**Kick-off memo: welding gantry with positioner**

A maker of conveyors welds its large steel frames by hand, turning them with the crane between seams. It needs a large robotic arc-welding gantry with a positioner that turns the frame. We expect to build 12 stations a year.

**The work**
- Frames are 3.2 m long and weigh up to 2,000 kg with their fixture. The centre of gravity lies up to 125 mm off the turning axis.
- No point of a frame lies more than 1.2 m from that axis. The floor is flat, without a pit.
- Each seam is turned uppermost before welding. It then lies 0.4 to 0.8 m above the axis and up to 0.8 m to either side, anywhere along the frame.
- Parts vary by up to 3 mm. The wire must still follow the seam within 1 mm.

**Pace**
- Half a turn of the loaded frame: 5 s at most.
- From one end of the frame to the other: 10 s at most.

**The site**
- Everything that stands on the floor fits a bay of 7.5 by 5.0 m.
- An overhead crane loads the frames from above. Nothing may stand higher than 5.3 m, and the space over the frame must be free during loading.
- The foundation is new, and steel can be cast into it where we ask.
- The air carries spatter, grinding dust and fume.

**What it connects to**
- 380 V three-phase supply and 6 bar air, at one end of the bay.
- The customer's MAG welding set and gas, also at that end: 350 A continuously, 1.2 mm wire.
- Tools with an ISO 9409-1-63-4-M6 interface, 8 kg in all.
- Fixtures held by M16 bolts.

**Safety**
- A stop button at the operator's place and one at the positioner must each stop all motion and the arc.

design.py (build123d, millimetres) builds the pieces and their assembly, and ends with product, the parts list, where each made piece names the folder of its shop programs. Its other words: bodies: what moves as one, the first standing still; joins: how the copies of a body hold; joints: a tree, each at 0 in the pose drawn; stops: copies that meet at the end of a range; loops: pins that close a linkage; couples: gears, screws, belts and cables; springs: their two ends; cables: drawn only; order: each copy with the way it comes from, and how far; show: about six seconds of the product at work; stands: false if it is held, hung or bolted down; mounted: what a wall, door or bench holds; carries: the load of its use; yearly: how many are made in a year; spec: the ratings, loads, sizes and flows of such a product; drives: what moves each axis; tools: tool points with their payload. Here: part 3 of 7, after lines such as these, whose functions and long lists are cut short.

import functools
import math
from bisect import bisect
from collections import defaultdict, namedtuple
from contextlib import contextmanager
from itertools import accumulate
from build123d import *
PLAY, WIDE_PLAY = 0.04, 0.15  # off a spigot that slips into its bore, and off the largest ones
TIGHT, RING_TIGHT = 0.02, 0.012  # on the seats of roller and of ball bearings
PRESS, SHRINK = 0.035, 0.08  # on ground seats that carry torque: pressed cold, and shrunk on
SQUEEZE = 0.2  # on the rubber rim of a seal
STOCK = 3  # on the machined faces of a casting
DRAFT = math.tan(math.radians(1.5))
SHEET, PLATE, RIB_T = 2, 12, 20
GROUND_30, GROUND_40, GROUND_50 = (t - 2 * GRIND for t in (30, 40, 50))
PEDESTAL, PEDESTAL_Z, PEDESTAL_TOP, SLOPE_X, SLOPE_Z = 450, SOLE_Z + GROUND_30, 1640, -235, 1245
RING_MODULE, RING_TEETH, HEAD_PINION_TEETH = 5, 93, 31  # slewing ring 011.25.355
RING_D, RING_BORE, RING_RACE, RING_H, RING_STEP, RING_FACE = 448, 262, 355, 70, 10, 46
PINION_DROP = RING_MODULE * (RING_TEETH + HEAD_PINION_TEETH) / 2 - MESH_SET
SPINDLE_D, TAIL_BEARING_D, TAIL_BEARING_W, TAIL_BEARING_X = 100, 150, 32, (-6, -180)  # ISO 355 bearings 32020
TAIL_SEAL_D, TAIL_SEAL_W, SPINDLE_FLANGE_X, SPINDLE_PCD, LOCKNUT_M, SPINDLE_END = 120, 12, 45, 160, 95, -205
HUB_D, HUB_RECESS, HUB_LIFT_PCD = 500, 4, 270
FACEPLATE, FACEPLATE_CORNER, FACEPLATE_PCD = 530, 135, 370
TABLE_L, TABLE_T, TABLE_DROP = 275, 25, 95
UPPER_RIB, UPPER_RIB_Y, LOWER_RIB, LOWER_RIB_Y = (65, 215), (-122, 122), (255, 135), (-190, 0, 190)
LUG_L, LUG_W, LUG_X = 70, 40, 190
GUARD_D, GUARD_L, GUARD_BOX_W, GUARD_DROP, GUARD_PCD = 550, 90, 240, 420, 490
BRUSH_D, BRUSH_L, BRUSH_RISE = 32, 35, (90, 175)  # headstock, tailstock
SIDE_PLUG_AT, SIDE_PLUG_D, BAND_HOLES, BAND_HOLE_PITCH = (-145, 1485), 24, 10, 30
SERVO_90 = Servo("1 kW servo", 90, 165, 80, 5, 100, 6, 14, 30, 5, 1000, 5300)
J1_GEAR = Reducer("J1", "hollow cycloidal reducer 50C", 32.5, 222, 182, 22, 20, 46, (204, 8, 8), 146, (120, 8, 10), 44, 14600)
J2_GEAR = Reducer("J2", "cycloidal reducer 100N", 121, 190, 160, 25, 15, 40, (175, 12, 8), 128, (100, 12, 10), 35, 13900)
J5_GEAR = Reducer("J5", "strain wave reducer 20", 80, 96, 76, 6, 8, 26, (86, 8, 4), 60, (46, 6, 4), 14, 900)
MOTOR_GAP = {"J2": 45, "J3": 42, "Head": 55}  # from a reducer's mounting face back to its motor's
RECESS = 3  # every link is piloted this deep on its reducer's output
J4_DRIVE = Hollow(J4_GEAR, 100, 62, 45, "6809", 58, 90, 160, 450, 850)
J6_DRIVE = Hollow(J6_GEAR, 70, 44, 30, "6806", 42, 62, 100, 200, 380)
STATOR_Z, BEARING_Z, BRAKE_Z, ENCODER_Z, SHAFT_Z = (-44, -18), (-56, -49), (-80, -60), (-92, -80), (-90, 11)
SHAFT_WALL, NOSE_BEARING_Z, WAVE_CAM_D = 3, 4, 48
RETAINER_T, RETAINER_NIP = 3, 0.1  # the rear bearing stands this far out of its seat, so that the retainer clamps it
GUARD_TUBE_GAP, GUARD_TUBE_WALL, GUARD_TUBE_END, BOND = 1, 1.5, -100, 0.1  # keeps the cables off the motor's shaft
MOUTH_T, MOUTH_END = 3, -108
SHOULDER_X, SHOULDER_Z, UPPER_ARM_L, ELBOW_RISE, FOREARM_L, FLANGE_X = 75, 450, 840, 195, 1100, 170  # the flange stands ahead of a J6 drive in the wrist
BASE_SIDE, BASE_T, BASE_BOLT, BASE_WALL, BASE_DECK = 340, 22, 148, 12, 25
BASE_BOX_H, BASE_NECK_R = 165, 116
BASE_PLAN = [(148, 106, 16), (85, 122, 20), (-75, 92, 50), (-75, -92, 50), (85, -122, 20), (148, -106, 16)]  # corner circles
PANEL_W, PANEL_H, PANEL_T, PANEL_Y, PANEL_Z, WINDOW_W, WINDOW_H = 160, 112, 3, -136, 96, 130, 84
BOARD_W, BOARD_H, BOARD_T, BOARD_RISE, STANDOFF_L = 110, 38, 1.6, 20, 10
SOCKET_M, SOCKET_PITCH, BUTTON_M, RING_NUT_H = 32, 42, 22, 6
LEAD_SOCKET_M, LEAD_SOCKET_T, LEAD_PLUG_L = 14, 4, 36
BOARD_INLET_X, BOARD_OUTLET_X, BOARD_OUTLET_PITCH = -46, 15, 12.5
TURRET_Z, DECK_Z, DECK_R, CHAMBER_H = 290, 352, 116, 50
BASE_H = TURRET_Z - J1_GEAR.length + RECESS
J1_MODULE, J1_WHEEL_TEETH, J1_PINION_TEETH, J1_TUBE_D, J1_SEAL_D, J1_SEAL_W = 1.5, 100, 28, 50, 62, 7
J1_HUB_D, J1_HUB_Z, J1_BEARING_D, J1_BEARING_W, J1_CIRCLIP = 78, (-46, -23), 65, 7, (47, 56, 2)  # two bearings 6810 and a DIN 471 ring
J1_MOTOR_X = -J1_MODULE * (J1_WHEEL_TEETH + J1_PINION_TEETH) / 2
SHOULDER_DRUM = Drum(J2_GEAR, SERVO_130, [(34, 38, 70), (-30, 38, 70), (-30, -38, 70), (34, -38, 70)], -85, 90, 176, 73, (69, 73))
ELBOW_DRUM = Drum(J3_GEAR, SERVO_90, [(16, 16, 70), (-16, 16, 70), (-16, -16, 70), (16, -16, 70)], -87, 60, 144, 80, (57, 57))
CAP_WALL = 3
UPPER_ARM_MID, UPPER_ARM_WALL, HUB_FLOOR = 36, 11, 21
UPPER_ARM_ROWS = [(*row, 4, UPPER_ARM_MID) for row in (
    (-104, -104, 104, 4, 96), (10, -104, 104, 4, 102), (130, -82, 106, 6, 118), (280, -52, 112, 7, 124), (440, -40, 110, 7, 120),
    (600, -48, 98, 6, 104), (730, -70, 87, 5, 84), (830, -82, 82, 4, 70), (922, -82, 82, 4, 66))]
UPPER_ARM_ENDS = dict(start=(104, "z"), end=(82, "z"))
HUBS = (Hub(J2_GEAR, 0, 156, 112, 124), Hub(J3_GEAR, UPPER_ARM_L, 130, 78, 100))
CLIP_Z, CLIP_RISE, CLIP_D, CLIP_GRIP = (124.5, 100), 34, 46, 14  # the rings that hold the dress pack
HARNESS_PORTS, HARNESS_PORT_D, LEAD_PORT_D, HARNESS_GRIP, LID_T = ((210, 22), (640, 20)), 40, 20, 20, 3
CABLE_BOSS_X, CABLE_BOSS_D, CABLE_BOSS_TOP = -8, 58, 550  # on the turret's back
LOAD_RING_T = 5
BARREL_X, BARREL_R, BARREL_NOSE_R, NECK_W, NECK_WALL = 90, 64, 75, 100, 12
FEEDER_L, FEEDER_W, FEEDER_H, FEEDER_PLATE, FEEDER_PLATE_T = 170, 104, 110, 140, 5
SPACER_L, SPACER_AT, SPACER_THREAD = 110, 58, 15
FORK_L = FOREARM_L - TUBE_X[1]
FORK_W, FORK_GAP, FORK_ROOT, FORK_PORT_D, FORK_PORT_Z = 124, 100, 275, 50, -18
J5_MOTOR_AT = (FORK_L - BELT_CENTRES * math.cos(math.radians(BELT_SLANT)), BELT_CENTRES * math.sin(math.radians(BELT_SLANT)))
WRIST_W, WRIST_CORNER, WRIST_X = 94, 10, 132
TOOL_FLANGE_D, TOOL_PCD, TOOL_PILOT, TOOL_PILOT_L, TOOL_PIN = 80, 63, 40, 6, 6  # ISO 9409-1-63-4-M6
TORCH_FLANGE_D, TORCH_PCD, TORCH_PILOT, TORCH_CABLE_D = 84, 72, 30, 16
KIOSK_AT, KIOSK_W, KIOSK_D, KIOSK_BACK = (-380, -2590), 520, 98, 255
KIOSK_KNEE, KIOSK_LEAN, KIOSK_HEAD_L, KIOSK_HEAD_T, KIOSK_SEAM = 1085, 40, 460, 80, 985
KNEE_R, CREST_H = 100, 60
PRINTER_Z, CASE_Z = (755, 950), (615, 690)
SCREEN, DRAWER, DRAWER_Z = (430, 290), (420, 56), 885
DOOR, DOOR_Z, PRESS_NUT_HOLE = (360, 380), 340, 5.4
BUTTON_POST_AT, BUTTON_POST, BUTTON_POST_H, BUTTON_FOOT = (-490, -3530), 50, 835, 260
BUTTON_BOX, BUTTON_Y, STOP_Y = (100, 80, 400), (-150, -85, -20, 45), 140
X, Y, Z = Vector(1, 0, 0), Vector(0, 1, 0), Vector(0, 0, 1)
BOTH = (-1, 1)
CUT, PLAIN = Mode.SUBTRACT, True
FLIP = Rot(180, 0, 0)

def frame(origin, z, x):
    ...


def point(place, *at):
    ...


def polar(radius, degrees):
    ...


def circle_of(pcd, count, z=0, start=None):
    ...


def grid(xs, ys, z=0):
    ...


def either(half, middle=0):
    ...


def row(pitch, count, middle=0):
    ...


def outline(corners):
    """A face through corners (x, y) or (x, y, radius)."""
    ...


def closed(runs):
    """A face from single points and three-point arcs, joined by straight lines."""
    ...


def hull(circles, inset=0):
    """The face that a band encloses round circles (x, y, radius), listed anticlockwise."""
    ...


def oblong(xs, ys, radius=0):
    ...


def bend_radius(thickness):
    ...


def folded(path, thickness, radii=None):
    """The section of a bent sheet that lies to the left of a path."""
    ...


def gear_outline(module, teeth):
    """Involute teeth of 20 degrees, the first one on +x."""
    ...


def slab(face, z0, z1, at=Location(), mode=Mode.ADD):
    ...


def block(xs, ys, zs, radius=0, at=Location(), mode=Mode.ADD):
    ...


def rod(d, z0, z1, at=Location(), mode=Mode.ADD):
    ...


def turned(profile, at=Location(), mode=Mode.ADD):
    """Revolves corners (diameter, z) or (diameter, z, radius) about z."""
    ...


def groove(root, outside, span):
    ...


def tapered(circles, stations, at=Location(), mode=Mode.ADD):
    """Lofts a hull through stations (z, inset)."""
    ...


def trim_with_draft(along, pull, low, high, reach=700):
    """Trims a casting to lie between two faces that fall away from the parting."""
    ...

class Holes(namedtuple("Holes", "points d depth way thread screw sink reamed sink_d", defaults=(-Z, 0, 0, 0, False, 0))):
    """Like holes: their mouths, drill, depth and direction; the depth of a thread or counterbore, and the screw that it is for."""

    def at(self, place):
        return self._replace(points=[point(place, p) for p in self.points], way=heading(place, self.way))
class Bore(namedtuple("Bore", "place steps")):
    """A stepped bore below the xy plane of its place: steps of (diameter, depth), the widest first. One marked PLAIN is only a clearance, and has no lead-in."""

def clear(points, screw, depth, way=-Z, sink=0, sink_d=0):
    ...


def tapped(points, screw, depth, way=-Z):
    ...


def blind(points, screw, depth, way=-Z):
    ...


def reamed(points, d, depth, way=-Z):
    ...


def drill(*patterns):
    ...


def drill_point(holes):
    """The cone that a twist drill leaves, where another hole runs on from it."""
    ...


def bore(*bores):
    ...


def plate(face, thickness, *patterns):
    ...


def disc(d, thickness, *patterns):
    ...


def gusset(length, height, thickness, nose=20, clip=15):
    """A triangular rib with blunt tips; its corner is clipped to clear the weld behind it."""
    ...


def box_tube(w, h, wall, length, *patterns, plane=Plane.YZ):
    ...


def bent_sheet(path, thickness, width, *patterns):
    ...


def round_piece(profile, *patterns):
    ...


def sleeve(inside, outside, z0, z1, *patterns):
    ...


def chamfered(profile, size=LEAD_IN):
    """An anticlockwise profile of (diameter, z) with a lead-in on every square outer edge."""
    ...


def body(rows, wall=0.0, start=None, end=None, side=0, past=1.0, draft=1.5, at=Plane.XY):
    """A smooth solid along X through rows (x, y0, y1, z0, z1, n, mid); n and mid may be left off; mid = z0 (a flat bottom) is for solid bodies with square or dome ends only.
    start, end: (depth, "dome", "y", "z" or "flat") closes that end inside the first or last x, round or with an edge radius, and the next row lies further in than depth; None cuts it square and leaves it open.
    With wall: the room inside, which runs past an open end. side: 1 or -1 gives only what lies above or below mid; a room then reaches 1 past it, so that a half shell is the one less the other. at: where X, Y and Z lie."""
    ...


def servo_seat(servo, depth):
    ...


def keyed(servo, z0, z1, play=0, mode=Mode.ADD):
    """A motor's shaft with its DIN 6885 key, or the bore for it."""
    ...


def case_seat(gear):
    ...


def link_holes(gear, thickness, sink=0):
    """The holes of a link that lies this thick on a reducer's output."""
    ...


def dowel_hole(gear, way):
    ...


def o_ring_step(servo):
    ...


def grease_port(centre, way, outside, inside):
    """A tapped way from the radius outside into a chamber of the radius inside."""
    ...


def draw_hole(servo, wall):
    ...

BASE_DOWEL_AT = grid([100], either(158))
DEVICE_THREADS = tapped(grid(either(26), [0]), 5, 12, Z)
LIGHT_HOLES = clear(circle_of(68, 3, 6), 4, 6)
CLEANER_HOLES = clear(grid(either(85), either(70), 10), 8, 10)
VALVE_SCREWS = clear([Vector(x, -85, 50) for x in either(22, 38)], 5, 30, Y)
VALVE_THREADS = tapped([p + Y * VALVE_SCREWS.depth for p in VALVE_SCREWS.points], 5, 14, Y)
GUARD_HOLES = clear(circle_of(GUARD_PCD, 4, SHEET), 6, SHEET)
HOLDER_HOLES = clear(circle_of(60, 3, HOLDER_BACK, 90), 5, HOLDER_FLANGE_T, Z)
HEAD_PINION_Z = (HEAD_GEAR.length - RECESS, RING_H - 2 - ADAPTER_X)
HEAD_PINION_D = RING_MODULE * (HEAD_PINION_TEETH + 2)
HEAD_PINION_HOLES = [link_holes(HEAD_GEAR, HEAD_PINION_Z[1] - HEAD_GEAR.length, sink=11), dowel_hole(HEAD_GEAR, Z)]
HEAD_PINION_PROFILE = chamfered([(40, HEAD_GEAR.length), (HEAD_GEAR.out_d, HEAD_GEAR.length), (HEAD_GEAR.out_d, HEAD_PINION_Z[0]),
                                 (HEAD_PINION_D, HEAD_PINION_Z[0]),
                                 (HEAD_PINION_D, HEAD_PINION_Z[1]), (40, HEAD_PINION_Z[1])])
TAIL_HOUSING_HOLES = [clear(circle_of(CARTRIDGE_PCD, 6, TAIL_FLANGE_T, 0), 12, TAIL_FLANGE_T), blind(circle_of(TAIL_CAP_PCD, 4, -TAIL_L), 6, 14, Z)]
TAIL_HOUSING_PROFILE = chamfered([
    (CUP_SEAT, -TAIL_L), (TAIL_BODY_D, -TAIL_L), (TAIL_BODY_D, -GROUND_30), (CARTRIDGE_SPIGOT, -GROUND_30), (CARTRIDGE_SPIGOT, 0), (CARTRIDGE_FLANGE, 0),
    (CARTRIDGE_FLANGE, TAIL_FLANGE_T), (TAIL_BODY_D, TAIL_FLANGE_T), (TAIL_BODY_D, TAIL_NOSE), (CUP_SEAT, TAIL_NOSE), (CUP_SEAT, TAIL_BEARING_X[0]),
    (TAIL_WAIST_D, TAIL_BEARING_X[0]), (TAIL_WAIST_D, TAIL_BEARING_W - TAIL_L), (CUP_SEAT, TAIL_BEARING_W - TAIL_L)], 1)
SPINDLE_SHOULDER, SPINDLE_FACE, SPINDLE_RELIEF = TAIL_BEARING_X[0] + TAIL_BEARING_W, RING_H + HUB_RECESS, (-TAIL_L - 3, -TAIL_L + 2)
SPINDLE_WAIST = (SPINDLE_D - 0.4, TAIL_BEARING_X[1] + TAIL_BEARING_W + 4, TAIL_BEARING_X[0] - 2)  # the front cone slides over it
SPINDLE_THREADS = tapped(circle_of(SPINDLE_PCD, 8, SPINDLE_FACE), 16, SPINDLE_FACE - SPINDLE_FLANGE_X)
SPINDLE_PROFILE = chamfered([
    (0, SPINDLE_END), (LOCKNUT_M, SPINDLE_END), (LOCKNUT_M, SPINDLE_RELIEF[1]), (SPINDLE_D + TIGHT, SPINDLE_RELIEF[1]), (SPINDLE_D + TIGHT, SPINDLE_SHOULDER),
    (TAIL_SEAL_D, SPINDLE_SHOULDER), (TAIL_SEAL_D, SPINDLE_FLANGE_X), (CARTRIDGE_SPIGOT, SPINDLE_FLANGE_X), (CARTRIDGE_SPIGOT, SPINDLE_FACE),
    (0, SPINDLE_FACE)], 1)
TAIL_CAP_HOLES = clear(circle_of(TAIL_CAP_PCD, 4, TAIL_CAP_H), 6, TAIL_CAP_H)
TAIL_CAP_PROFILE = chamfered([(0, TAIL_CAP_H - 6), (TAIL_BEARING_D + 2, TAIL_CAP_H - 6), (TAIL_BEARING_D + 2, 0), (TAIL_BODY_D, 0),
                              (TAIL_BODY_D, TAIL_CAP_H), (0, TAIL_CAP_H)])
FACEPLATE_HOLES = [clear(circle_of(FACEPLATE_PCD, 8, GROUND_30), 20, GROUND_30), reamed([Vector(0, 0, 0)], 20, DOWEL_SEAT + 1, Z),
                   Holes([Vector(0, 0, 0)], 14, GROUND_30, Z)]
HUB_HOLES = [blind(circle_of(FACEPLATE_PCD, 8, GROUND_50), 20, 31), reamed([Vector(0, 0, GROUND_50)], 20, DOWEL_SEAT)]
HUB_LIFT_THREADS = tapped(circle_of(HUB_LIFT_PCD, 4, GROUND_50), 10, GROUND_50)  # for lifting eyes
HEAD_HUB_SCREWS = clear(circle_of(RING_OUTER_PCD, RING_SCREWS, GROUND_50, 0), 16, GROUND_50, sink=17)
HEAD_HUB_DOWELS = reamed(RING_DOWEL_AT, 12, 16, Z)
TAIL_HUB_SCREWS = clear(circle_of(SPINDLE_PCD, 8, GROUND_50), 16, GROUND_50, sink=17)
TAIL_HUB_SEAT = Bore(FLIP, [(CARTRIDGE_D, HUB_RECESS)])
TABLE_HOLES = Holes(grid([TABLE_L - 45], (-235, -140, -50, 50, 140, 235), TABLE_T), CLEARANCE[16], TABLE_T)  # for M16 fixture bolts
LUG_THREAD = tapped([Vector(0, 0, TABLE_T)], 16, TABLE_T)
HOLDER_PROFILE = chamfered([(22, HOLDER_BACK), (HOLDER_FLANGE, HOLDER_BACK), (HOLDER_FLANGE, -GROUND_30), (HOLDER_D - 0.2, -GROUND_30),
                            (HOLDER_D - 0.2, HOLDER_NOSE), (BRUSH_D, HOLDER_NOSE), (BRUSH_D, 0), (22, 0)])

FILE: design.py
def make_head_pinion():
    with BuildPart() as pinion:
        turned(HEAD_PINION_PROFILE)
        slab(gear_outline(RING_MODULE, HEAD_PINION_TEETH), *HEAD_PINION_Z, mode=Mode.INTERSECT)
        drill(*HEAD_PINION_HOLES)
    return pinion.part


def make_tail_housing():
    return round_piece(TAIL_HOUSING_PROFILE, *TAIL_HOUSING_HOLES)


def make_tail_spindle():
    with BuildPart() as spindle:
        turned(SPINDLE_PROFILE)
        groove(LOCKNUT_M - 3, LOCKNUT_M + 1, SPINDLE_RELIEF)
        groove(SPINDLE_WAIST[0], SPINDLE_D + 1, SPINDLE_WAIST[1:])
        drill(SPINDLE_THREADS)
    return spindle.part


def make_tail_cap():
    return round_piece(TAIL_CAP_PROFILE, TAIL_CAP_HOLES)


def make_bearing_cone():
    return round_piece([(SPINDLE_D, 0), (126, 0), (138, TAIL_BEARING_W), (SPINDLE_D, TAIL_BEARING_W)])


def make_bearing_cup():
    return round_piece([(126 + PLAY, 0), (TAIL_BEARING_D, 0), (TAIL_BEARING_D, TAIL_BEARING_W), (138 + PLAY, TAIL_BEARING_W)])


def make_locknut():
    with BuildPart() as nut:  # KMK19
        turned([(LOCKNUT_M, 0), (113, 0), (125, 5), (125, 20), (LOCKNUT_M, 20)])
        with PolarLocations(62, 4):
            Box(8, 10, 40, mode=CUT)
    return nut.part


def make_head_hub():
    return disc(HUB_D, GROUND_50, *HUB_HOLES, HUB_LIFT_THREADS, HEAD_HUB_SCREWS, HEAD_HUB_DOWELS)


def make_tail_hub():
    with BuildPart() as hub:
        rod(HUB_D, 0, GROUND_50)
        bore(TAIL_HUB_SEAT)
        drill(*HUB_HOLES, HUB_LIFT_THREADS, TAIL_HUB_SCREWS)
    return hub.part


def make_faceplate():
    half, short = FACEPLATE / 2, FACEPLATE / 2 - FACEPLATE_CORNER
    with BuildPart() as faceplate:
        slab(outline([(-half, -half, 10), (half, -half, 10), (half, short, 10), (short, half, 10), (-short, half, 10), (-half, short, 10)]), 0, GROUND_30)
        drill(*FACEPLATE_HOLES)
        drill_point(FACEPLATE_HOLES[1])
    return faceplate.part


def make_work_table():
    return plate(outline([(0, -FACEPLATE / 2), (TABLE_L, -FACEPLATE / 2, 10), (TABLE_L, FACEPLATE / 2, 10), (0, FACEPLATE / 2)]), TABLE_T, TABLE_HOLES)


def make_upper_rib():
    return gusset(*UPPER_RIB, RIB_T, nose=15, clip=12)


def make_lower_rib():
    return gusset(*LOWER_RIB, RIB_T, nose=15, clip=12)


def make_clamp_lug():
    return plate(oblong(either(LUG_L / 2), either(LUG_W / 2)), TABLE_T, LUG_THREAD)


GUARD_R = GUARD_D / 2 - SHEET
GUARD_GAP = math.degrees(math.asin((GUARD_BOX_W / 2 + 0.5) / GUARD_R))  # half the angle that the band leaves open for the box
GUARD_BAND_HOLES = [Holes([Vector(*polar(GUARD_D / 2, a), GUARD_L / 2)], 10, SHEET + 1, -Vector(*polar(1, a))) for a in row(BAND_HOLE_PITCH, BAND_HOLES, 90)]
GUARD_BOX_TOP = -round(GUARD_R * math.cos(math.radians(GUARD_GAP))) - 3
GUARD_BOX_PATH = [(-GUARD_BOX_W / 2, GUARD_BOX_TOP), (-GUARD_BOX_W / 2, -GUARD_DROP), (GUARD_BOX_W / 2, -GUARD_DROP), (GUARD_BOX_W / 2, GUARD_BOX_TOP)]


def guard_box_inside():
    half, low = GUARD_BOX_W / 2 - SHEET, SHEET - GUARD_DROP
    return outline([(-half, 0), (-half, low, bend_radius(SHEET)), (half, low, bend_radius(SHEET)), (half, 0)])


def make_guard_back():
    with BuildPart() as back:
        rod(2 * GUARD_R, 0, SHEET)
        slab(guard_box_inside(), 0, SHEET)
        rod(PEDESTAL - 10, 0, SHEET, mode=CUT)
        slab(hull([(0, 0, 97), (0, -PINION_DROP, 97)]), 0, SHEET, mode=CUT)
        drill(GUARD_HOLES)
    return back.part


def make_guard_band():
    with BuildPart() as band:
        with BuildSketch(Plane.XZ.rotated((0, 0, GUARD_GAP - 90))):
            with Locations((GUARD_R, 0)):
                Rectangle(SHEET, GUARD_L, align=Align.MIN)
        revolve(axis=Axis.Z, revolution_arc=360 - 2 * GUARD_GAP)
        drill(*GUARD_BAND_HOLES)
    return band.part


def make_guard_box():
    return bent_sheet(GUARD_BOX_PATH, SHEET, GUARD_L)


def make_guard_front():
    with BuildPart() as front:
        rod(2 * GUARD_R, 0, SHEET)
        slab(guard_box_inside(), 0, SHEET)
        rod(HUB_D + 12, 0, SHEET, mode=CUT)  # no finger passes the gap
        drill(Holes([Vector(0, -PINION_DROP - HEAD_PINION_D / 2, SHEET)], 8, SHEET))  # to grease the teeth
    return front.part


def make_brush_holder():
    return round_piece(HOLDER_PROFILE, HOLDER_HOLES)


SPRING_D, SPRING_WIRE, SPRING_FREE, SPRING_L = 30, 2.5, 50, RING_H - BRUSH_L


def make_brush_spring():
    return sleeve(SPRING_D - 2 * SPRING_WIRE, SPRING_D, 0, SPRING_L)


def make_light_base():
    return round_piece([(0, 0), (82, 0), (82, 6), (50, 6), (50, 30), (56, 36), (56, 60), (70, 70), (70, 130), (0, 130)], LIGHT_HOLES)


def make_light_lens():
    return round_piece([(0, 0), (70, 0, 3), (70, 68, 3), (0, 68)])


def make_torch_cleaner():
    with BuildPart() as cleaner:
        block(either(100), either(85), (0, 10), 8)
        block(either(70), either(55), (10, 120), 6)  # air motor and valves
        block((-95, 10), either(45), (120, 225), 6)  # nozzle clamp
        rod(16, 225, 255, Pos(-45, 0))  # reamer
        block((20, 95), either(35), (120, 175), 4)  # wire cutter
        rod(50, 175, 220, Pos(55, 0))  # spray cup
        drill(CLEANER_HOLES, VALVE_THREADS)
    return cleaner.part


def make_dump_valve():
    with BuildPart() as valve:
        block((5, 72), (-85, -55), (10, 185), 4)
        block((15, 62), (-88, -85), (90, 135), 1)  # window of its gauge
        drill(VALVE_SCREWS)
    return valve.part


def make_junction_box():
    with BuildPart() as box:
        block(either(100), (-30, 260), (0, 45), 8)
        drill(DEVICE_THREADS)
    return box.part


def make_stop_station():
    with BuildPart() as station:
        block(either(36), either(36), (0, 50), 6)
        turned([(0, 50), (24, 50), (24, 64), (40, 64), (40, 78, 6), (0, 78)])
        drill(DEVICE_THREADS)
    return station.part


# ================================================================ kiosk and button post; the kiosk's sections lie in (x, height)
def on_head(along, under=0):
    """A point of the kiosk's leaning head, measured from the knee."""
    return tuple(Vector(0, KIOSK_KNEE) + Vector(*polar(along, 90 + KIOSK_LEAN)) + Vector(*polar(under, 180 + KIOSK_LEAN)))[:2]


NAPE = on_head((KIOSK_D - KIOSK_HEAD_T * math.cos(math.radians(KIOSK_LEAN))) / math.sin(math.radians(KIOSK_LEAN)), KIOSK_HEAD_T)
BEZEL_PATH = [(0, KIOSK_SEAM), on_head(0), on_head(KIOSK_HEAD_L), on_head(KIOSK_HEAD_L, KIOSK_HEAD_T - SHEET)]
BEZEL_RADII = (KNEE_R - SHEET, bend_radius(SHEET))
NAPE_PATH = [on_head(KIOSK_HEAD_L, KIOSK_HEAD_T), NAPE, (-KIOSK_D, PRINTER_Z[1])]
PRINTER_PATH = [(-KIOSK_D, PRINTER_Z[1]), (-KIOSK_BACK, PRINTER_Z[1]), (-KIOSK_BACK, PRINTER_Z[0]), (-KIOSK_D, PRINTER_Z[0])]
CASE_PATH = [(-KIOSK_D, PRINTER_Z[0]), (-KIOSK_D, CASE_Z[1]), (-KIOSK_BACK, CASE_Z[0]), (-KIOSK_BACK, PLATE)]
KIOSK_INSIDE = KIOSK_W - 2 * SHEET
SCREEN_PLACE = frame((*on_head(KIOSK_HEAD_L / 2 - 25), 0), Vector(*polar(1, KIOSK_LEAN)), -Z)


def panel_holes(size):
    return clear(grid(either(size[0] / 2 + 8), either(size[1] / 2 - 12), LID_T), 4, LID_T)


def nut_holes(size):
    return Holes([p - Z * LID_T for p in panel_holes(size).points], PRESS_NUT_HOLE, SHEET)


def panel_opening(size, place):
    block(either(size[0] / 2), either(size[1] / 2), (-SHEET, 0), 2, place, CUT)
    drill(nut_holes(size).at(place))


DRAWER_PLACE, DOOR_PLACE = Pos(0, DRAWER_Z, SHEET), frame((-KIOSK_BACK, DOOR_Z, 0), -X, Z)
KIOSK_PORT = Holes([Vector(-KIOSK_BACK, 70, -180)], 24, SHEET, X)
BUTTON_WALL = 3
BUTTON_BOX_HOLES = [Holes(grid([BUTTON_BOX[2] / 2 + y for y in (*BUTTON_Y, STOP_Y)], [0], BUTTON_BOX[1] / 2), BUTTON_M + 0.5, BUTTON_WALL),  # IEC 60947-5-1
                    Holes([Vector(BUTTON_BOX[2] / 2, 0, -BUTTON_BOX[1] / 2)], 25, BUTTON_WALL, Z)]
BUTTON_POST_PORT = Holes([Vector(0, BUTTON_POST / 2, 40 - PLATE)], 20, BUTTON_WALL, -Y)


def make_kiosk_plinth():
    return plate(oblong((-KIOSK_BACK - 10, 10), either(KIOSK_W / 2 + 15), 10), PLATE,
                 clear(grid([-KIOSK_BACK / 2], either(140), PLATE), 12, PLATE))  # for floor anchors


def make_kiosk_side():
    corners = [(0, PLATE), (*on_head(0), KNEE_R), (*on_head(KIOSK_HEAD_L), 5), *NAPE_PATH, *[(*p, 5) for p in PRINTER_PATH[1:3]], *CASE_PATH]
    speaker = [p + Vector(-KIOSK_D / 2, PRINTER_Z[1] + 10) for p in [Vector(0, 0, SHEET), *circle_of(28, 6, SHEET), *circle_of(56, 12, SHEET)]]
    return plate(outline(corners), SHEET, Holes(speaker, 6, SHEET))


def make_kiosk_front():
    with BuildPart() as front:
        block(either(KIOSK_INSIDE / 2), (PLATE, KIOSK_SEAM), (0, SHEET))
        panel_opening(DRAWER, DRAWER_PLACE)
    return front.part


def make_kiosk_bezel():
    with BuildPart() as bezel:
        slab(folded(BEZEL_PATH, SHEET, BEZEL_RADII), *either(KIOSK_INSIDE / 2))
        panel_opening(SCREEN, SCREEN_PLACE)
    return bezel.part


def make_kiosk_crest():
    half = KIOSK_INSIDE / 2
    return plate(closed([[Vector(-half, 0)], [Vector(half, 0)], [Vector(half, 10), Vector(0, CREST_H), Vector(-half, 10)]]), SHEET)


def make_kiosk_nape():
    return bent_sheet(NAPE_PATH, SHEET, KIOSK_INSIDE)


def make_kiosk_upper_case():
    return bent_sheet(PRINTER_PATH, SHEET, KIOSK_INSIDE)


def make_kiosk_lower_case():
    with BuildPart() as case:
        slab(folded(CASE_PATH, SHEET), *either(KIOSK_INSIDE / 2))
        panel_opening(DOOR, DOOR_PLACE)
        drill(KIOSK_PORT)
    return case.part


def make_kiosk_door():
    return plate(oblong(either(DOOR[0] / 2 + 15), either(DOOR[1] / 2 + 8), 5), LID_T, panel_holes(DOOR))


def make_press_nut():
    shank = PRESS_NUT_HOLE + SHRINK  # its serrations bite into the sheet
    return round_piece([(4, -SHEET - 2.4), (8.7, -SHEET - 2.4), (8.7, -SHEET), (shank, -SHEET), (shank, -0.2), (4, -0.2)])


def make_panel_unit(size, depth):
    """A screen or drawer that drops into a cut-out and lies on its rim."""
    with BuildPart() as unit:
        block(either(size[0] / 2 + 15), either(size[1] / 2 + 8), (0, LID_T), 5)
        block(either(size[0] / 2 - 1), either(size[1] / 2 - 1), (-depth, 0), 3)
        block(either(size[0] / 2 - 8), either(size[1] / 2 - 8), (LID_T - 2, LID_T), 2, mode=CUT)
        if size == DRAWER:
            rod(22, 0, LID_T + 4)  # lock
        drill(panel_holes(size))
    return unit.part


def make_post_foot():
    return plate(oblong(either(BUTTON_FOOT / 2), either(BUTTON_FOOT / 2 + 40), 20), PLATE,
                 clear(grid([0], either(BUTTON_FOOT / 2), PLATE), 12, PLATE))


def make_button_post():
    return box_tube(BUTTON_POST, BUTTON_POST, BUTTON_WALL, BUTTON_POST_H - PLATE, BUTTON_POST_PORT, plane=Plane.XY)


def make_button_box():
    return box_tube(*BUTTON_BOX[:2], BUTTON_WALL, BUTTON_BOX[2], *BUTTON_BOX_HOLES)


def make_box_plug():
    w, h = BUTTON_BOX[:2]
    with BuildPart() as plug:
        block(either(w / 2), either(h / 2), (0, 4), 2 * BUTTON_WALL)
        block(either(w / 2 - 6), either(h / 2 - 6), (-15, 0), BUTTON_WALL)
        for z in row(4.5, 3, -9.5):  # barbed fins, 1 larger when free, drawn as they lie in the tube
            block(either(w / 2 - BUTTON_WALL + TIGHT), either(h / 2 - BUTTON_WALL + TIGHT), either(0.5, z), BUTTON_WALL)
        block(either(w / 2 - 8), either(h / 2 - 8), (-15, 0), 2, mode=CUT)
    return plug.part


def make_push_button():
    return round_piece([(0, -35), (20, -35), (20, -12), (BUTTON_M, -12), (BUTTON_M, 0), (29, 0), (29, 8), (22, 8), (22, 12, 2), (0, 12)])


def make_stop_button():
    return round_piece([(0, -35), (20, -35), (20, -12), (BUTTON_M, -12), (BUTTON_M, 0), (30, 0), (30, 22), (44, 26), (44, 38, 6), (0, 38)])


# ================================================================ arm: base
# Each drive's place in the link that carries it; z runs toward the output.
J1_SEAT = frame((0, 0, TURRET_Z), -Z, X)
J1_MOTOR_SEAT = frame((J1_MOTOR_X, 0, DECK_Z), -Z, Y)
J2_SEAT = frame((SHOULDER_X, SHOULDER_DRUM.face, SHOULDER_Z), -Y, Z)
J3_SEAT = frame((0, ELBOW_DRUM.face, 0), -Y, Z)
J4_SEAT = frame((BARREL_X, 0, ELBOW_RISE), X, Y)
J5_SEAT = frame((FORK_L, FORK_W / 2 + J5_GEAR.flange, 0), -Y, X)
J5_MOTOR_SEAT = frame((J5_MOTOR_AT[0], FORK_W / 2, J5_MOTOR_AT[1]), Y, -X)
J6_SEAT = frame((WRIST_X, 0, 0), X, Y)
ALONG_Y = frame((0, 0, 0), -Y, X)  # sections in (x, z); stations count toward -y

PANEL_PLACE = frame((0, PANEL_Y, PANEL_Z), -Y, X)
PANEL_HOLES = clear(grid(either(PANEL_W / 2 - 8), either(PANEL_H / 2 - 8), PANEL_T), 5, PANEL_T)
SOCKET_HOLES = Holes(grid(row(SOCKET_PITCH, 3), [-22], PANEL_T), SOCKET_M + 0.4, PANEL_T)  # J2's power, the other motors', signals
BOARD_HOLES = Holes(grid(row(BOARD_W / 2 - 4.5, 3), either(BOARD_H / 2 - 4.5), BOARD_T), 3.2, BOARD_T, screw=3)
BOARD_OUTLETS = row(BOARD_OUTLET_PITCH, 6, BOARD_OUTLET_X)
STANDOFF_HOLES = clear([Vector(p.X, p.Y + BOARD_RISE, PANEL_T) for p in BOARD_HOLES.points], 3, PANEL_T)
BASE_BOLTS = clear(grid(either(BASE_BOLT), either(BASE_BOLT), BASE_T), 16, BASE_T, sink=2)
BASE_DOWELS = [reamed(BASE_DOWEL_AT, 10, 16, Z), Holes(BASE_DOWEL_AT, 8.5, BASE_T, Z)]  # the step keeps each dowel in
BASE_LIFT_THREADS = tapped(grid([-BASE_BOLT], either(90)), 10, BASE_T, Z)  # for lifting eyes
BASE_LEAN = (BASE_BOX_H - BASE_T) * DRAFT
BASE_SCREWS = link_holes(J1_GEAR, BASE_DECK - STOCK - RECESS).at(J1_SEAT)
BASE_PIN = dowel_hole(J1_GEAR, Z).at(J1_SEAT)
BASE_SEAT = Bore(Pos(0, 0, BASE_H), [(J1_GEAR.out_d, RECESS), (90, BASE_DECK)])
BASE_SCREW_FACE = Bore(Pos(0, 0, BASE_H - BASE_DECK) * FLIP, [(J1_GEAR.out_d, STOCK, PLAIN)])
PANEL_THREADS = tapped([p - Z * PANEL_T for p in PANEL_HOLES.points], 5, 13).at(PANEL_PLACE)

@functools.cache
def base_casting():
    corner = BASE_SIDE / 2 - 20
    with BuildPart() as casting:
        tapered([(x * corner, y * corner, 20) for x, y in ((1, 1), (-1, 1), (-1, -1), (1, -1))], [(-STOCK, 0), (BASE_T, 1)])
        tapered(BASE_PLAN, [(BASE_T, -4), (BASE_T + 4, 0), (BASE_BOX_H - 5, BASE_LEAN), (BASE_BOX_H, BASE_LEAN + 5)])
        turned([(0, BASE_BOX_H - 10), (2 * BASE_NECK_R, BASE_BOX_H - 10), (2 * BASE_NECK_R - 6, BASE_H - 22, 15), (2 * BASE_NECK_R - 56, BASE_H + STOCK),
                (0, BASE_H + STOCK)])
    return casting.part


def base_room():
    wall, inside = BASE_WALL + BASE_LEAN, 2 * (BASE_NECK_R - BASE_WALL) - 8
    with BuildPart() as room:
        tapered([(x - math.copysign(8, x), y - math.copysign(8, y), r + 8) for x, y, r in BASE_PLAN],
                [(-60, wall), (-STOCK, BASE_WALL - 1), (BASE_BOX_H - BASE_WALL - 6, wall), (BASE_BOX_H - BASE_WALL - 2, wall + 4)])
        turned([(0, BASE_T), (inside + 8, BASE_T), (inside - 6, BASE_H - BASE_DECK, 20), (0, BASE_H - BASE_DECK)])
    return room.part


def make_arm_base():
    with BuildPart() as base:
        add(base_casting())
        add(base_room(), mode=CUT)
        block(either(BASE_SIDE), either(BASE_SIDE), (0, BASE_H), mode=Mode.INTERSECT)
        bore(BASE_SEAT, BASE_SCREW_FACE)
        block(either(PANEL_W / 2 + 2), either(PANEL_H / 2 + 2), (0, 10), 10, PANEL_PLACE, CUT)
        block(either(WINDOW_W / 2), either(WINDOW_H / 2), (-16, 0), 10, PANEL_PLACE, CUT)
        drill(BASE_BOLTS, *BASE_DOWELS, BASE_LIFT_THREADS, BASE_SCREWS, BASE_PIN, PANEL_THREADS)
    return base.part


def make_connector_panel():
    return plate(oblong(either(PANEL_W / 2), either(PANEL_H / 2), 8), PANEL_T, PANEL_HOLES, SOCKET_HOLES, STANDOFF_HOLES)


def make_brake_board():
    return plate(oblong(either(BOARD_W / 2), either(BOARD_H / 2)), BOARD_T, BOARD_HOLES)


def make_socket():
    return round_piece([(0, -16), (29, -16), (29, -10), (SOCKET_M, -10), (SOCKET_M, 0), (40, 0), (40, 4), (35, 4), (35, 12), (39, 12), (39, 30),
                        (28, 40), (0, 40)])


def make_lead_socket():
    return round_piece([(0, -LEAD_SOCKET_T), (LEAD_SOCKET_M, -LEAD_SOCKET_T), (LEAD_SOCKET_M, 0), (17, 0), (17, 3), (15, 3), (15, LEAD_PLUG_L - 8),
                        (11, LEAD_PLUG_L), (0, LEAD_PLUG_L)])


def make_standoff():
    return plate(outline([polar(3.2, 60 * k) for k in range(6)]), STANDOFF_L, tapped([Vector(0, 0, STANDOFF_L)], 3, STANDOFF_L))


# ================================================================ arm: turret and elbow
def core_print(d, z):
    """The coned end of a round core, which lies in the sand."""
    return (d, z), (0, z + math.copysign(d / 6, z))


def drum_stations(drum):
    """A drum's sides fall away from the parting at y = 0."""
    near, far = -drum.face, drum.rim + STOCK
    return [(-far, far * DRAFT), (0, 0), (near + STOCK, (near + STOCK) * DRAFT)]


def reducer_pocket(drum, seat):
    bottom, cored = STOCK - drum.gear.spigot - 2, drum.gear.pilot - 2 * STOCK
    turned([(0, bottom), (cored - 2, bottom, 4), (cored, STOCK), (0, STOCK)], seat, CUT)


def motor_room(drum, seat):
    """The core that leaves the hollow for a motor."""
    web, deep = -MOTOR_GAP[drum.gear.name] - STOCK, drum.face - drum.rim - STOCK
    with BuildPart() as room:
        turned([(0, web), (drum.pocket, web, 3), (drum.pocket + 6, deep), (drum.pocket - 2, deep - 50), (0, deep - 50)], seat)
    return room.part


def drum_bores(drum, seat):
    """The reducer's seat with the motor's pilot, the face that the motor stands on, and the step for its O-ring."""
    gap = MOTOR_GAP[drum.gear.name]
    return [Bore(seat, [(drum.gear.pilot, drum.gear.spigot + 2), (drum.servo.pilot, gap + STOCK + 1)]),
            Bore(seat * Pos(0, 0, -gap - STOCK) * FLIP, [(drum.pocket - 8, STOCK, PLAIN)]),
            Bore(seat * Pos(0, 0, -gap) * FLIP, [o_ring_step(drum.servo)])]


def drum_ports(drum, seat, *ways):
    """Grease inlet and outlet, in the middle of the web between reducer and motor."""
    centre = point(seat, 0, 0, -(MOTOR_GAP[drum.gear.name] + drum.gear.spigot + 2) / 2)
    return [grease_port(centre, way, max(x * way.X + z * way.Z + r for x, z, r in drum.corners), drum.servo.pilot / 2) for way in ways]


def cap_holes(drum):
    return clear(grid(either(drum.screws[0]), either(drum.screws[1]), drum.cap), 5, drum.cap, sink=drum.cap - 8)


def cap_place(drum, seat):
    return frame((seat.position.X, drum.rim, seat.position.Z), Y, X)


def drum_holes(drum, seat):
    gap = MOTOR_GAP[drum.gear.name]
    return [case_seat(drum.gear).at(seat),
            tapped(circle_of(drum.servo.pcd, 4, -drum.gear.spigot - 2), drum.servo.screw,
                   gap - drum.gear.spigot - 2).at(seat),  # these open into the grease: the motor's screws are set with sealant
            blind([p - Z * drum.cap for p in cap_holes(drum).points], 5, 12).at(cap_place(drum, seat))]


def motor_cap(drum):
    rim, knee = drum.rim * DRAFT, drum.cap - 36
    with BuildPart() as cap:
        tapered(drum.corners, [(0, rim), (knee, rim + 4), (drum.cap, rim + 34)])
        with BuildPart(mode=CUT):
            tapered(drum.corners, [(0, rim + CAP_WALL), (knee - 1, rim + 4 + CAP_WALL), (drum.cap - CAP_WALL, rim + 32.5 + CAP_WALL)])
            for p in cap_holes(drum).points:  # screw bosses, run out to the wall
                slab(hull([(p.X, p.Y, 8), (1.3 * p.X, 1.3 * p.Y, 8)]), 0, drum.cap, mode=CUT)
        drill(cap_holes(drum))
    return cap.part


J1_BEARING_Z = (J1_HUB_Z[0], J1_HUB_Z[1] - J1_BEARING_W)
DECK_EDGE_X = J1_MOTOR_X + SERVO_90.side / 2 + 3
J1_BORES = [Bore(J1_SEAT, [(J1_GEAR.pilot, CHAMBER_H), (J1_SEAL_D, CHAMBER_H + J1_SEAL_W), (J1_TUBE_D + 2, CHAMBER_H + J1_SEAL_W + 3, PLAIN)]),
            Bore(J1_MOTOR_SEAT * FLIP, [o_ring_step(SERVO_90), (SERVO_90.pilot, SERVO_90.spigot + 1), (50, 39, PLAIN)])]
J1_HOLES = [case_seat(J1_GEAR).at(J1_SEAT), servo_seat(SERVO_90, 12).at(J1_MOTOR_SEAT)]
TURRET_GREASE = [grease_port(Z * (TURRET_Z + 35), Y * side, DECK_R, J1_GEAR.pilot / 2) for side in BOTH] + drum_ports(SHOULDER_DRUM, J2_SEAT, X, Z)
TURRET_PORTS = [Holes([Vector(0, 0, TURRET_Z + CHAMBER_H)], J1_GEAR.bore, 75, Z),
                Holes([Vector(CABLE_BOSS_X, 0, CABLE_BOSS_TOP)], HARNESS_PORT_D, CABLE_BOSS_TOP - DECK_Z - 15)]


@functools.cache
def turret_casting():
    drum = [(x + SHOULDER_X, z + SHOULDER_Z, r) for x, z, r in SHOULDER_DRUM.corners]
    housing = [*drum[:2], (-5, TURRET_Z + 30, 19), (45, TURRET_Z + 30, 19), drum[3]]
    with BuildPart() as casting:
        slab(hull([(0, 0, DECK_R), (J1_MOTOR_X, 0, 66)]), TURRET_Z - 20, DECK_Z + 20)
        trim_with_draft(Z, Y, TURRET_Z - STOCK - DECK_R * DRAFT, DECK_Z + STOCK + DECK_R * DRAFT)
        tapered(housing, drum_stations(SHOULDER_DRUM), ALONG_Y)
        turned([(0, DECK_Z), (CABLE_BOSS_D, DECK_Z), (CABLE_BOSS_D, CABLE_BOSS_TOP - 2, 5), (0, CABLE_BOSS_TOP)], Pos(CABLE_BOSS_X, 0))
        reducer_pocket(SHOULDER_DRUM, J2_SEAT)
    return casting.part


def turret_room():
    """What the core leaves hollow: the chamber of the J1 gears."""
    cored = J1_GEAR.pilot - 2 * STOCK
    with BuildPart() as room:
        turned([(0, STOCK - CHAMBER_H), (cored, STOCK - CHAMBER_H, 5), *core_print(cored, 50)], J1_SEAT)
    return room.part


def make_turret():
    with BuildPart() as turret:
        add(turret_casting())
        add(motor_room(SHOULDER_DRUM, J2_SEAT), mode=CUT)
        block(either(300), either(300), (TURRET_Z - 20, TURRET_Z), mode=CUT)
        block((-300, DECK_EDGE_X), either(300), (DECK_Z, DECK_Z + 20), mode=CUT)
        rod(J2_GEAR.d + 4, 0, 40, J2_SEAT, CUT)
        slab(hull(SHOULDER_DRUM.corners, -2), 0, 40, cap_place(SHOULDER_DRUM, J2_SEAT), CUT)
        bore(*J1_BORES, *drum_bores(SHOULDER_DRUM, J2_SEAT))
        drill(*J1_HOLES, *TURRET_PORTS, *TURRET_GREASE, *drum_holes(SHOULDER_DRUM, J2_SEAT))
        for port in TURRET_PORTS:
            drill_point(port)
    return turret.part


def make_shoulder_cap():
    return motor_cap(SHOULDER_DRUM)


def make_centre_gear():
    (low, high), seat, rib = J1_HUB_Z, J1_BEARING_D, J1_BEARING_D - 4
    with BuildPart() as wheel:
        slab(gear_outline(J1_MODULE, J1_WHEEL_TEETH), 5 - CHAMBER_H, 19 - CHAMBER_H)
        rod(J1_HUB_D, low, high)
        rod(rib, low, high, mode=CUT)
        for z in J1_BEARING_Z:
            rod(seat, z, z + J1_BEARING_W, mode=CUT)
    return wheel.part


def make_gear_race(outer):
    """The balls are drawn as a ridge of the inner ring."""
    track, seat = (J1_TUBE_D + J1_BEARING_D) / 2 + PLAY * outer, J1_BEARING_D if outer else J1_TUBE_D
    low, high = either(2, J1_BEARING_W / 2)
    return round_piece([(seat, 0), (track, 0), (track, low), (track + 4, J1_BEARING_W / 2), (track, high), (track, J1_BEARING_W), (seat, J1_BEARING_W)])


def make_j1_pinion():
    with BuildPart() as pinion:
        slab(Rot(0, 0, 180 / J1_PINION_TEETH) * gear_outline(J1_MODULE, J1_PINION_TEETH), SERVO_90.shaft_l - 15, SERVO_90.shaft_l + 3)
        keyed(SERVO_90, 0, SERVO_90.shaft_l, mode=CUT)
        drill(draw_hole(SERVO_90, 3))
    return pinion.part


def brake_circle(drive):
    return drive.brake - 9


def hollow_bores(drive, seat):
    """Reducer, stator and bearing seats from the front; the room for brake and encoder from behind."""
    return [Bore(seat, [(drive.gear.pilot, drive.gear.spigot + 1), (drive.stator, -STATOR_Z[0]), (drive.stator - 4, RETAINER_NIP - BEARING_Z[1], PLAIN),
                        (drive.bearing_d - RING_TIGHT, -BEARING_Z[0]), (drive.bearing_d - 3, -BRAKE_Z[1], PLAIN)]),
            Bore(seat * Pos(0, 0, -drive.length) * FLIP, [(drive.brake + 4, drive.length + BRAKE_Z[1], PLAIN)])]


def lead_way(drive):
    """Where the tails of stator, brake and encoder run back to the drive's socket."""
    return -brake_circle(drive) / 2, 0


def end_holes(drive, thickness):
    spots = grid(either(18), either(39), thickness) if drive is J6_DRIVE else circle_of(drive.brake + 22, 4, thickness)
    return clear(spots, 5, thickness)


def end_place(drive):
    return Pos(0, 0, -drive.length) * Rot(0, 180, 0)


def stack_holes(drive, span):
    """The three screws that draw mouth, encoder and brake against the bearing's retainer, and the way for the tails."""
    return [clear(circle_of(brake_circle(drive), 3, span[0], 0), 3, span[1] - span[0], Z), Holes([Vector(*lead_way(drive), span[0])], 6, span[1] - span[0], Z)]


def hollow_holes(drive, seat):
    return [case_seat(drive.gear).at(seat), blind(end_holes(drive, 0).points, 5, 14).at(seat * end_place(drive)),
            *[holes.at(seat) for holes in stack_holes(drive, (BRAKE_Z[1], BEARING_Z[1]))]]


BARREL_BACK = BARREL_X - J4_DRIVE.length
NECK_PLAN = [(52, 20, 26), (52, ELBOW_RISE - 20, 26), (-26, ELBOW_RISE - 20, 26), (-44, 20, 26)]
ELBOW_GREASE = drum_ports(ELBOW_DRUM, J3_SEAT, X, -Z)
ELBOW_PORT = Holes([Vector(-68, 0, 108)], LEAD_PORT_D, 26, X)


@functools.cache
def elbow_casting():
    with BuildPart() as casting:
        turned([(0, -J4_DRIVE.length - 10), (2 * BARREL_R, -J4_DRIVE.length - 10), (2 * BARREL_R, -58, 60), (2 * BARREL_NOSE_R, -24, 40),
                (2 * BARREL_NOSE_R, 10), (0, 10)], J4_SEAT)
        trim_with_draft(X, Y, BARREL_BACK - STOCK - 2, BARREL_X + STOCK + 2)
        half = NECK_W / 2
        tapered(NECK_PLAN, [(-half, 10), (3 - half, 5), (9 - half, 1.5), (0, 0), (half - 9, 1.5), (half - 3, 5), (half, 10)], ALONG_Y)
        tapered(ELBOW_DRUM.corners, drum_stations(ELBOW_DRUM), ALONG_Y)
        reducer_pocket(ELBOW_DRUM, J3_SEAT)
    return casting.part


@functools.cache
def elbow_room():
    """What the core leaves hollow: the barrel, and the neck down to the J3 motor."""
    front, waist, rear = J4_DRIVE.stator - 4 - 2 * STOCK, J4_DRIVE.bearing_d - 3 - 2 * STOCK, J4_DRIVE.brake + 4 - 2 * STOCK
    with BuildPart() as room:
        turned([*core_print(front, 50)[::-1], (front, STATOR_Z[0]), (waist, STATOR_Z[0]), (waist, BRAKE_Z[1] - STOCK), (rear, BRAKE_Z[1] - STOCK),
                *core_print(rear, -J4_DRIVE.length - 50)], J4_SEAT)
        neck = outline([(-52, 35, 8), (65, 35, 8), (65, ELBOW_RISE - 58, 8), (5, ELBOW_RISE - 58, 8), (5, ELBOW_RISE - 10), (-30, ELBOW_RISE - 10),
                        (-30, ELBOW_RISE - 52, 8), (-44, ELBOW_RISE - 62, 8)])
        slab(neck, *either(NECK_W / 2 - NECK_WALL - 3), ALONG_Y)
        add(motor_room(ELBOW_DRUM, J3_SEAT))
    return room.part


def make_elbow():
    with BuildPart() as elbow:
        add(elbow_casting())
        add(elbow_room(), mode=CUT)
        rod(2 * BARREL_NOSE_R + 4, 0, 20, J4_SEAT, CUT)
        rod(2 * BARREL_R + 4, 0, 20, J4_SEAT * end_place(J4_DRIVE), CUT)
        rod(220, 0, 20, J3_SEAT, CUT)
        rod(220, 0, 20, cap_place(ELBOW_DRUM, J3_SEAT), CUT)
        bore(*drum_bores(ELBOW_DRUM, J3_SEAT), *hollow_bores(J4_DRIVE, J4_SEAT))
        drill(*drum_holes(ELBOW_DRUM, J3_SEAT), *hollow_holes(J4_DRIVE, J4_SEAT), ELBOW_PORT, *ELBOW_GREASE)
    return elbow.part


def make_elbow_cap():
    return motor_cap(ELBOW_DRUM)


# The feeder stands on four spacers behind the barrel, and pushes the wire straight down the axis of J4.
FEEDER_THREADS = tapped(grid(either(36), either(38)), 6, 14)
FEEDER_SCREWS = clear([p + Z * FEEDER_PLATE_T for p in FEEDER_THREADS.points], 6, FEEDER_PLATE_T)
FEEDER_PORT = Holes([Vector(0, 0, FEEDER_PLATE_T)], 24, FEEDER_PLATE_T)
SPACER_SCREWS = clear(grid(either(SPACER_AT), either(SPACER_AT)), 6, FEEDER_PLATE_T, Z)
SPACER_THREADS = [tapped([Vector(0, 0, 0)], 6, SPACER_THREAD, Z), tapped([Vector(0, 0, SPACER_L)], 6, SPACER_THREAD)]
ELBOW_SOCKET_AT = {lead: Vector(*polar(34, -60 * k), FEEDER_PLATE_T) for k, lead in enumerate(("J4", "J5", "J6", "sensor"))}
ELBOW_SOCKETS = tapped(list(ELBOW_SOCKET_AT.values()), LEAD_SOCKET_M, FEEDER_PLATE_T)


def feeder_square(*patterns):
    return plate(oblong(either(FEEDER_PLATE / 2), either(FEEDER_PLATE / 2), 12), FEEDER_PLATE_T, SPACER_SCREWS, *patterns)


def make_feeder_plate():
    return feeder_square(end_holes(J4_DRIVE, FEEDER_PLATE_T), FEEDER_PORT, ELBOW_SOCKETS)


def make_feeder_bracket():
    return feeder_square(FEEDER_SCREWS, FEEDER_PORT._replace(d=36.5))


def make_feeder_spacer():
    return plate(hexagon(13), SPACER_L, *SPACER_THREADS)


def make_wire_feeder():
    with BuildPart() as feeder:
        block(either(FEEDER_W / 2), either(FEEDER_H / 2), (-FEEDER_L, 0), 10)
        rod(36, 0, 30)  # clamp for the torch cable's power pin
        rod(TORCH_CABLE_D + 0.2, 10, 30, mode=CUT)
        rod(20, -FEEDER_L - 20, -FEEDER_L)  # wire inlet
        rod(62, FEEDER_H / 2 - 10, FEEDER_H / 2 + 65, frame((-20, 0, -110), Y, X))  # feed motor
        drill(FEEDER_THREADS)
    return feeder.part


# ================================================================ arm: upper arm; x from J2 to J3, z away from the reducers
def hub_seat(hub):
    return Pos(hub.x, 0, RECESS - hub.gear.length)


def lid_holes(hub):
    return clear(circle_of((hub.boss + hub.window) / 2 - 1, 6, LID_T), 4, LID_T)


def hub_bores(hub):
    """The pilot for the reducer, and the window down to the face under the screws' heads."""
    return [Bore(Pos(hub.x, 0) * FLIP, [(hub.gear.out_d, RECESS)]), Bore(Pos(hub.x, 0, hub.top), [(hub.window, hub.top - HUB_FLOOR, PLAIN)])]


def hub_holes(hub):
    return [link_holes(hub.gear, HUB_FLOOR - RECESS).at(hub_seat(hub)), dowel_hole(hub.gear, Z).at(hub_seat(hub)),
            blind([p + Vector(hub.x, 0, hub.top - LID_T) for p in lid_holes(hub).points], 4, 9)]


HARNESS_HOLES = Holes([Vector(x, y, 0) for x, y in HARNESS_PORTS], HARNESS_PORT_D, 26, Z)
TOOLING_HOLES = Holes(HARNESS_HOLES.points, 11, 126, Z)  # they hold the casting on the mill, then the dress pack's clips


@functools.cache
def upper_arm_casting():
    with BuildPart() as casting:
        add(body(UPPER_ARM_ROWS, **UPPER_ARM_ENDS))
        for hub in HUBS:
            turned([(0, -STOCK), (hub.boss, -STOCK), (hub.boss + 6, UPPER_ARM_MID), (hub.boss, hub.top + STOCK), (0, hub.top + STOCK)], Pos(hub.x, 0))
    return casting.part


@functools.cache
def upper_arm_room():
    with BuildPart() as room:
        add(body(UPPER_ARM_ROWS, UPPER_ARM_WALL, **UPPER_ARM_ENDS))
        for hub in HUBS:
            rod(hub.boss - 8, 0, HUB_FLOOR + STOCK, Pos(hub.x, 0), CUT)
            rod(hub.boss - 2, hub.top - 18, hub.top + 20, Pos(hub.x, 0), CUT)
            cored = hub.window - 2 * STOCK
            turned([(0, UPPER_ARM_MID + 4), (cored, UPPER_ARM_MID + 4), (cored, hub.top + STOCK), (cored - 8, hub.top + 50), (0, hub.top + 50)], Pos(hub.x, 0))
    return room.part


def make_upper_arm():
    with BuildPart() as arm:
        add(upper_arm_casting())
        add(upper_arm_room(), mode=CUT)
        for hub in HUBS:
            rod(hub.boss + 10, -2 * STOCK, 0, Pos(hub.x, 0), CUT)
            rod(hub.boss + 4, hub.top, hub.top + 20, Pos(hub.x, 0), CUT)
            bore(*hub_bores(hub))
            drill(*hub_holes(hub))
        drill(HARNESS_HOLES, TOOLING_HOLES)
    return arm.part


def make_harness_grommet(hole):
    return sleeve(hole - 4, hole + 2 * SQUEEZE, 0, HARNESS_GRIP)


def load_ring_holes(gear):
    return clear(circle_of(*gear.out[:2], LOAD_RING_T), gear.out[2], LOAD_RING_T)


def load_ring(hub):
    """A hard ring that spreads the preload of a reducer's screws over the casting."""
    outside = hub.window - 2
    return disc(outside, LOAD_RING_T, load_ring_holes(hub.gear), Holes([Vector(0, 0, LOAD_RING_T)], 2 * hub.gear.out[0] - outside - 6, LOAD_RING_T))


def make_shoulder_load_ring():
    return load_ring(HUBS[0])


def make_elbow_load_ring():
    return load_ring(HUBS[1])


def make_dress_clip():
    stem = TOOLING_HOLES.d - 0.1
    with BuildPart() as clip:
        turned([(0, -21), (stem - 2, -21), (stem + 1.2, -CLIP_GRIP), (stem, -CLIP_GRIP), (stem, 0), (18, 0), (18, 10), (0, 10)])
        block(either(1), either(stem), (-21, -2), mode=CUT)  # the slit lets the barb spring
        rod(CLIP_D + 8, *either(10), frame((0, 0, CLIP_RISE), X, Y))
        rod(CLIP_D, *either(10), frame((0, 0, CLIP_RISE), X, Y), CUT)
    return clip.part


def make_shoulder_lid():
    return disc(HUBS[0].boss - 2, LID_T, lid_holes(HUBS[0]))


def make_elbow_lid():
    return disc(HUBS[1].boss - 2, LID_T, lid_holes(HUBS[1]))


# ================================================================ arm: the hollow drives of J4 and J6
def shaft_profile(drive):
    """Seats for encoder ring, brake hub and rear bearing, a collar, then seats for rotor, wave generator and front bearing."""
    d, inside, collar = drive.shaft, drive.shaft - 2 * SHAFT_WALL, STATOR_Z[0] + 2
    steps = [(d - 2 - PLAY, SHAFT_Z[0], BRAKE_Z[0]), (d - 1 - PLAY, BRAKE_Z[0], BRAKE_Z[1] - 2), (d + RING_TIGHT, BRAKE_Z[1] - 2, BEARING_Z[1]),
             (d + 3.6, BEARING_Z[1], collar), (d + 2 + PRESS, collar, -drive.gear.spigot), (d + 1 + PRESS, -drive.gear.spigot, NOSE_BEARING_Z),
             (d + RING_TIGHT, NOSE_BEARING_Z, SHAFT_Z[1])]
    return chamfered([(inside, SHAFT_Z[0]), *[(d, z) for d, *span in steps for z in span], (inside, SHAFT_Z[1])], 0.3)


def make_j4_shaft():
    return round_piece(shaft_profile(J4_DRIVE))


def make_j6_shaft():
    return round_piece(shaft_profile(J6_DRIVE))


def guard_tube_d(drive):
    return drive.shaft - 2 * (SHAFT_WALL + GUARD_TUBE_GAP)


def guard_tube(drive, front):
    """An insulating tube that is bonded into the link ahead, turns at its speed, and runs in the cable mouth behind."""
    return sleeve(guard_tube_d(drive) - 2 * GUARD_TUBE_WALL, guard_tube_d(drive), GUARD_TUBE_END, front)


def make_j4_guard_tube():
    return guard_tube(J4_DRIVE, COUPLING_FLOOR)


def make_j6_guard_tube():
    return guard_tube(J6_DRIVE, TOOL_Z - TOOL_PILOT_L)


MOUTH_Z = (ENCODER_Z[0] - MOUTH_T, ENCODER_Z[0])
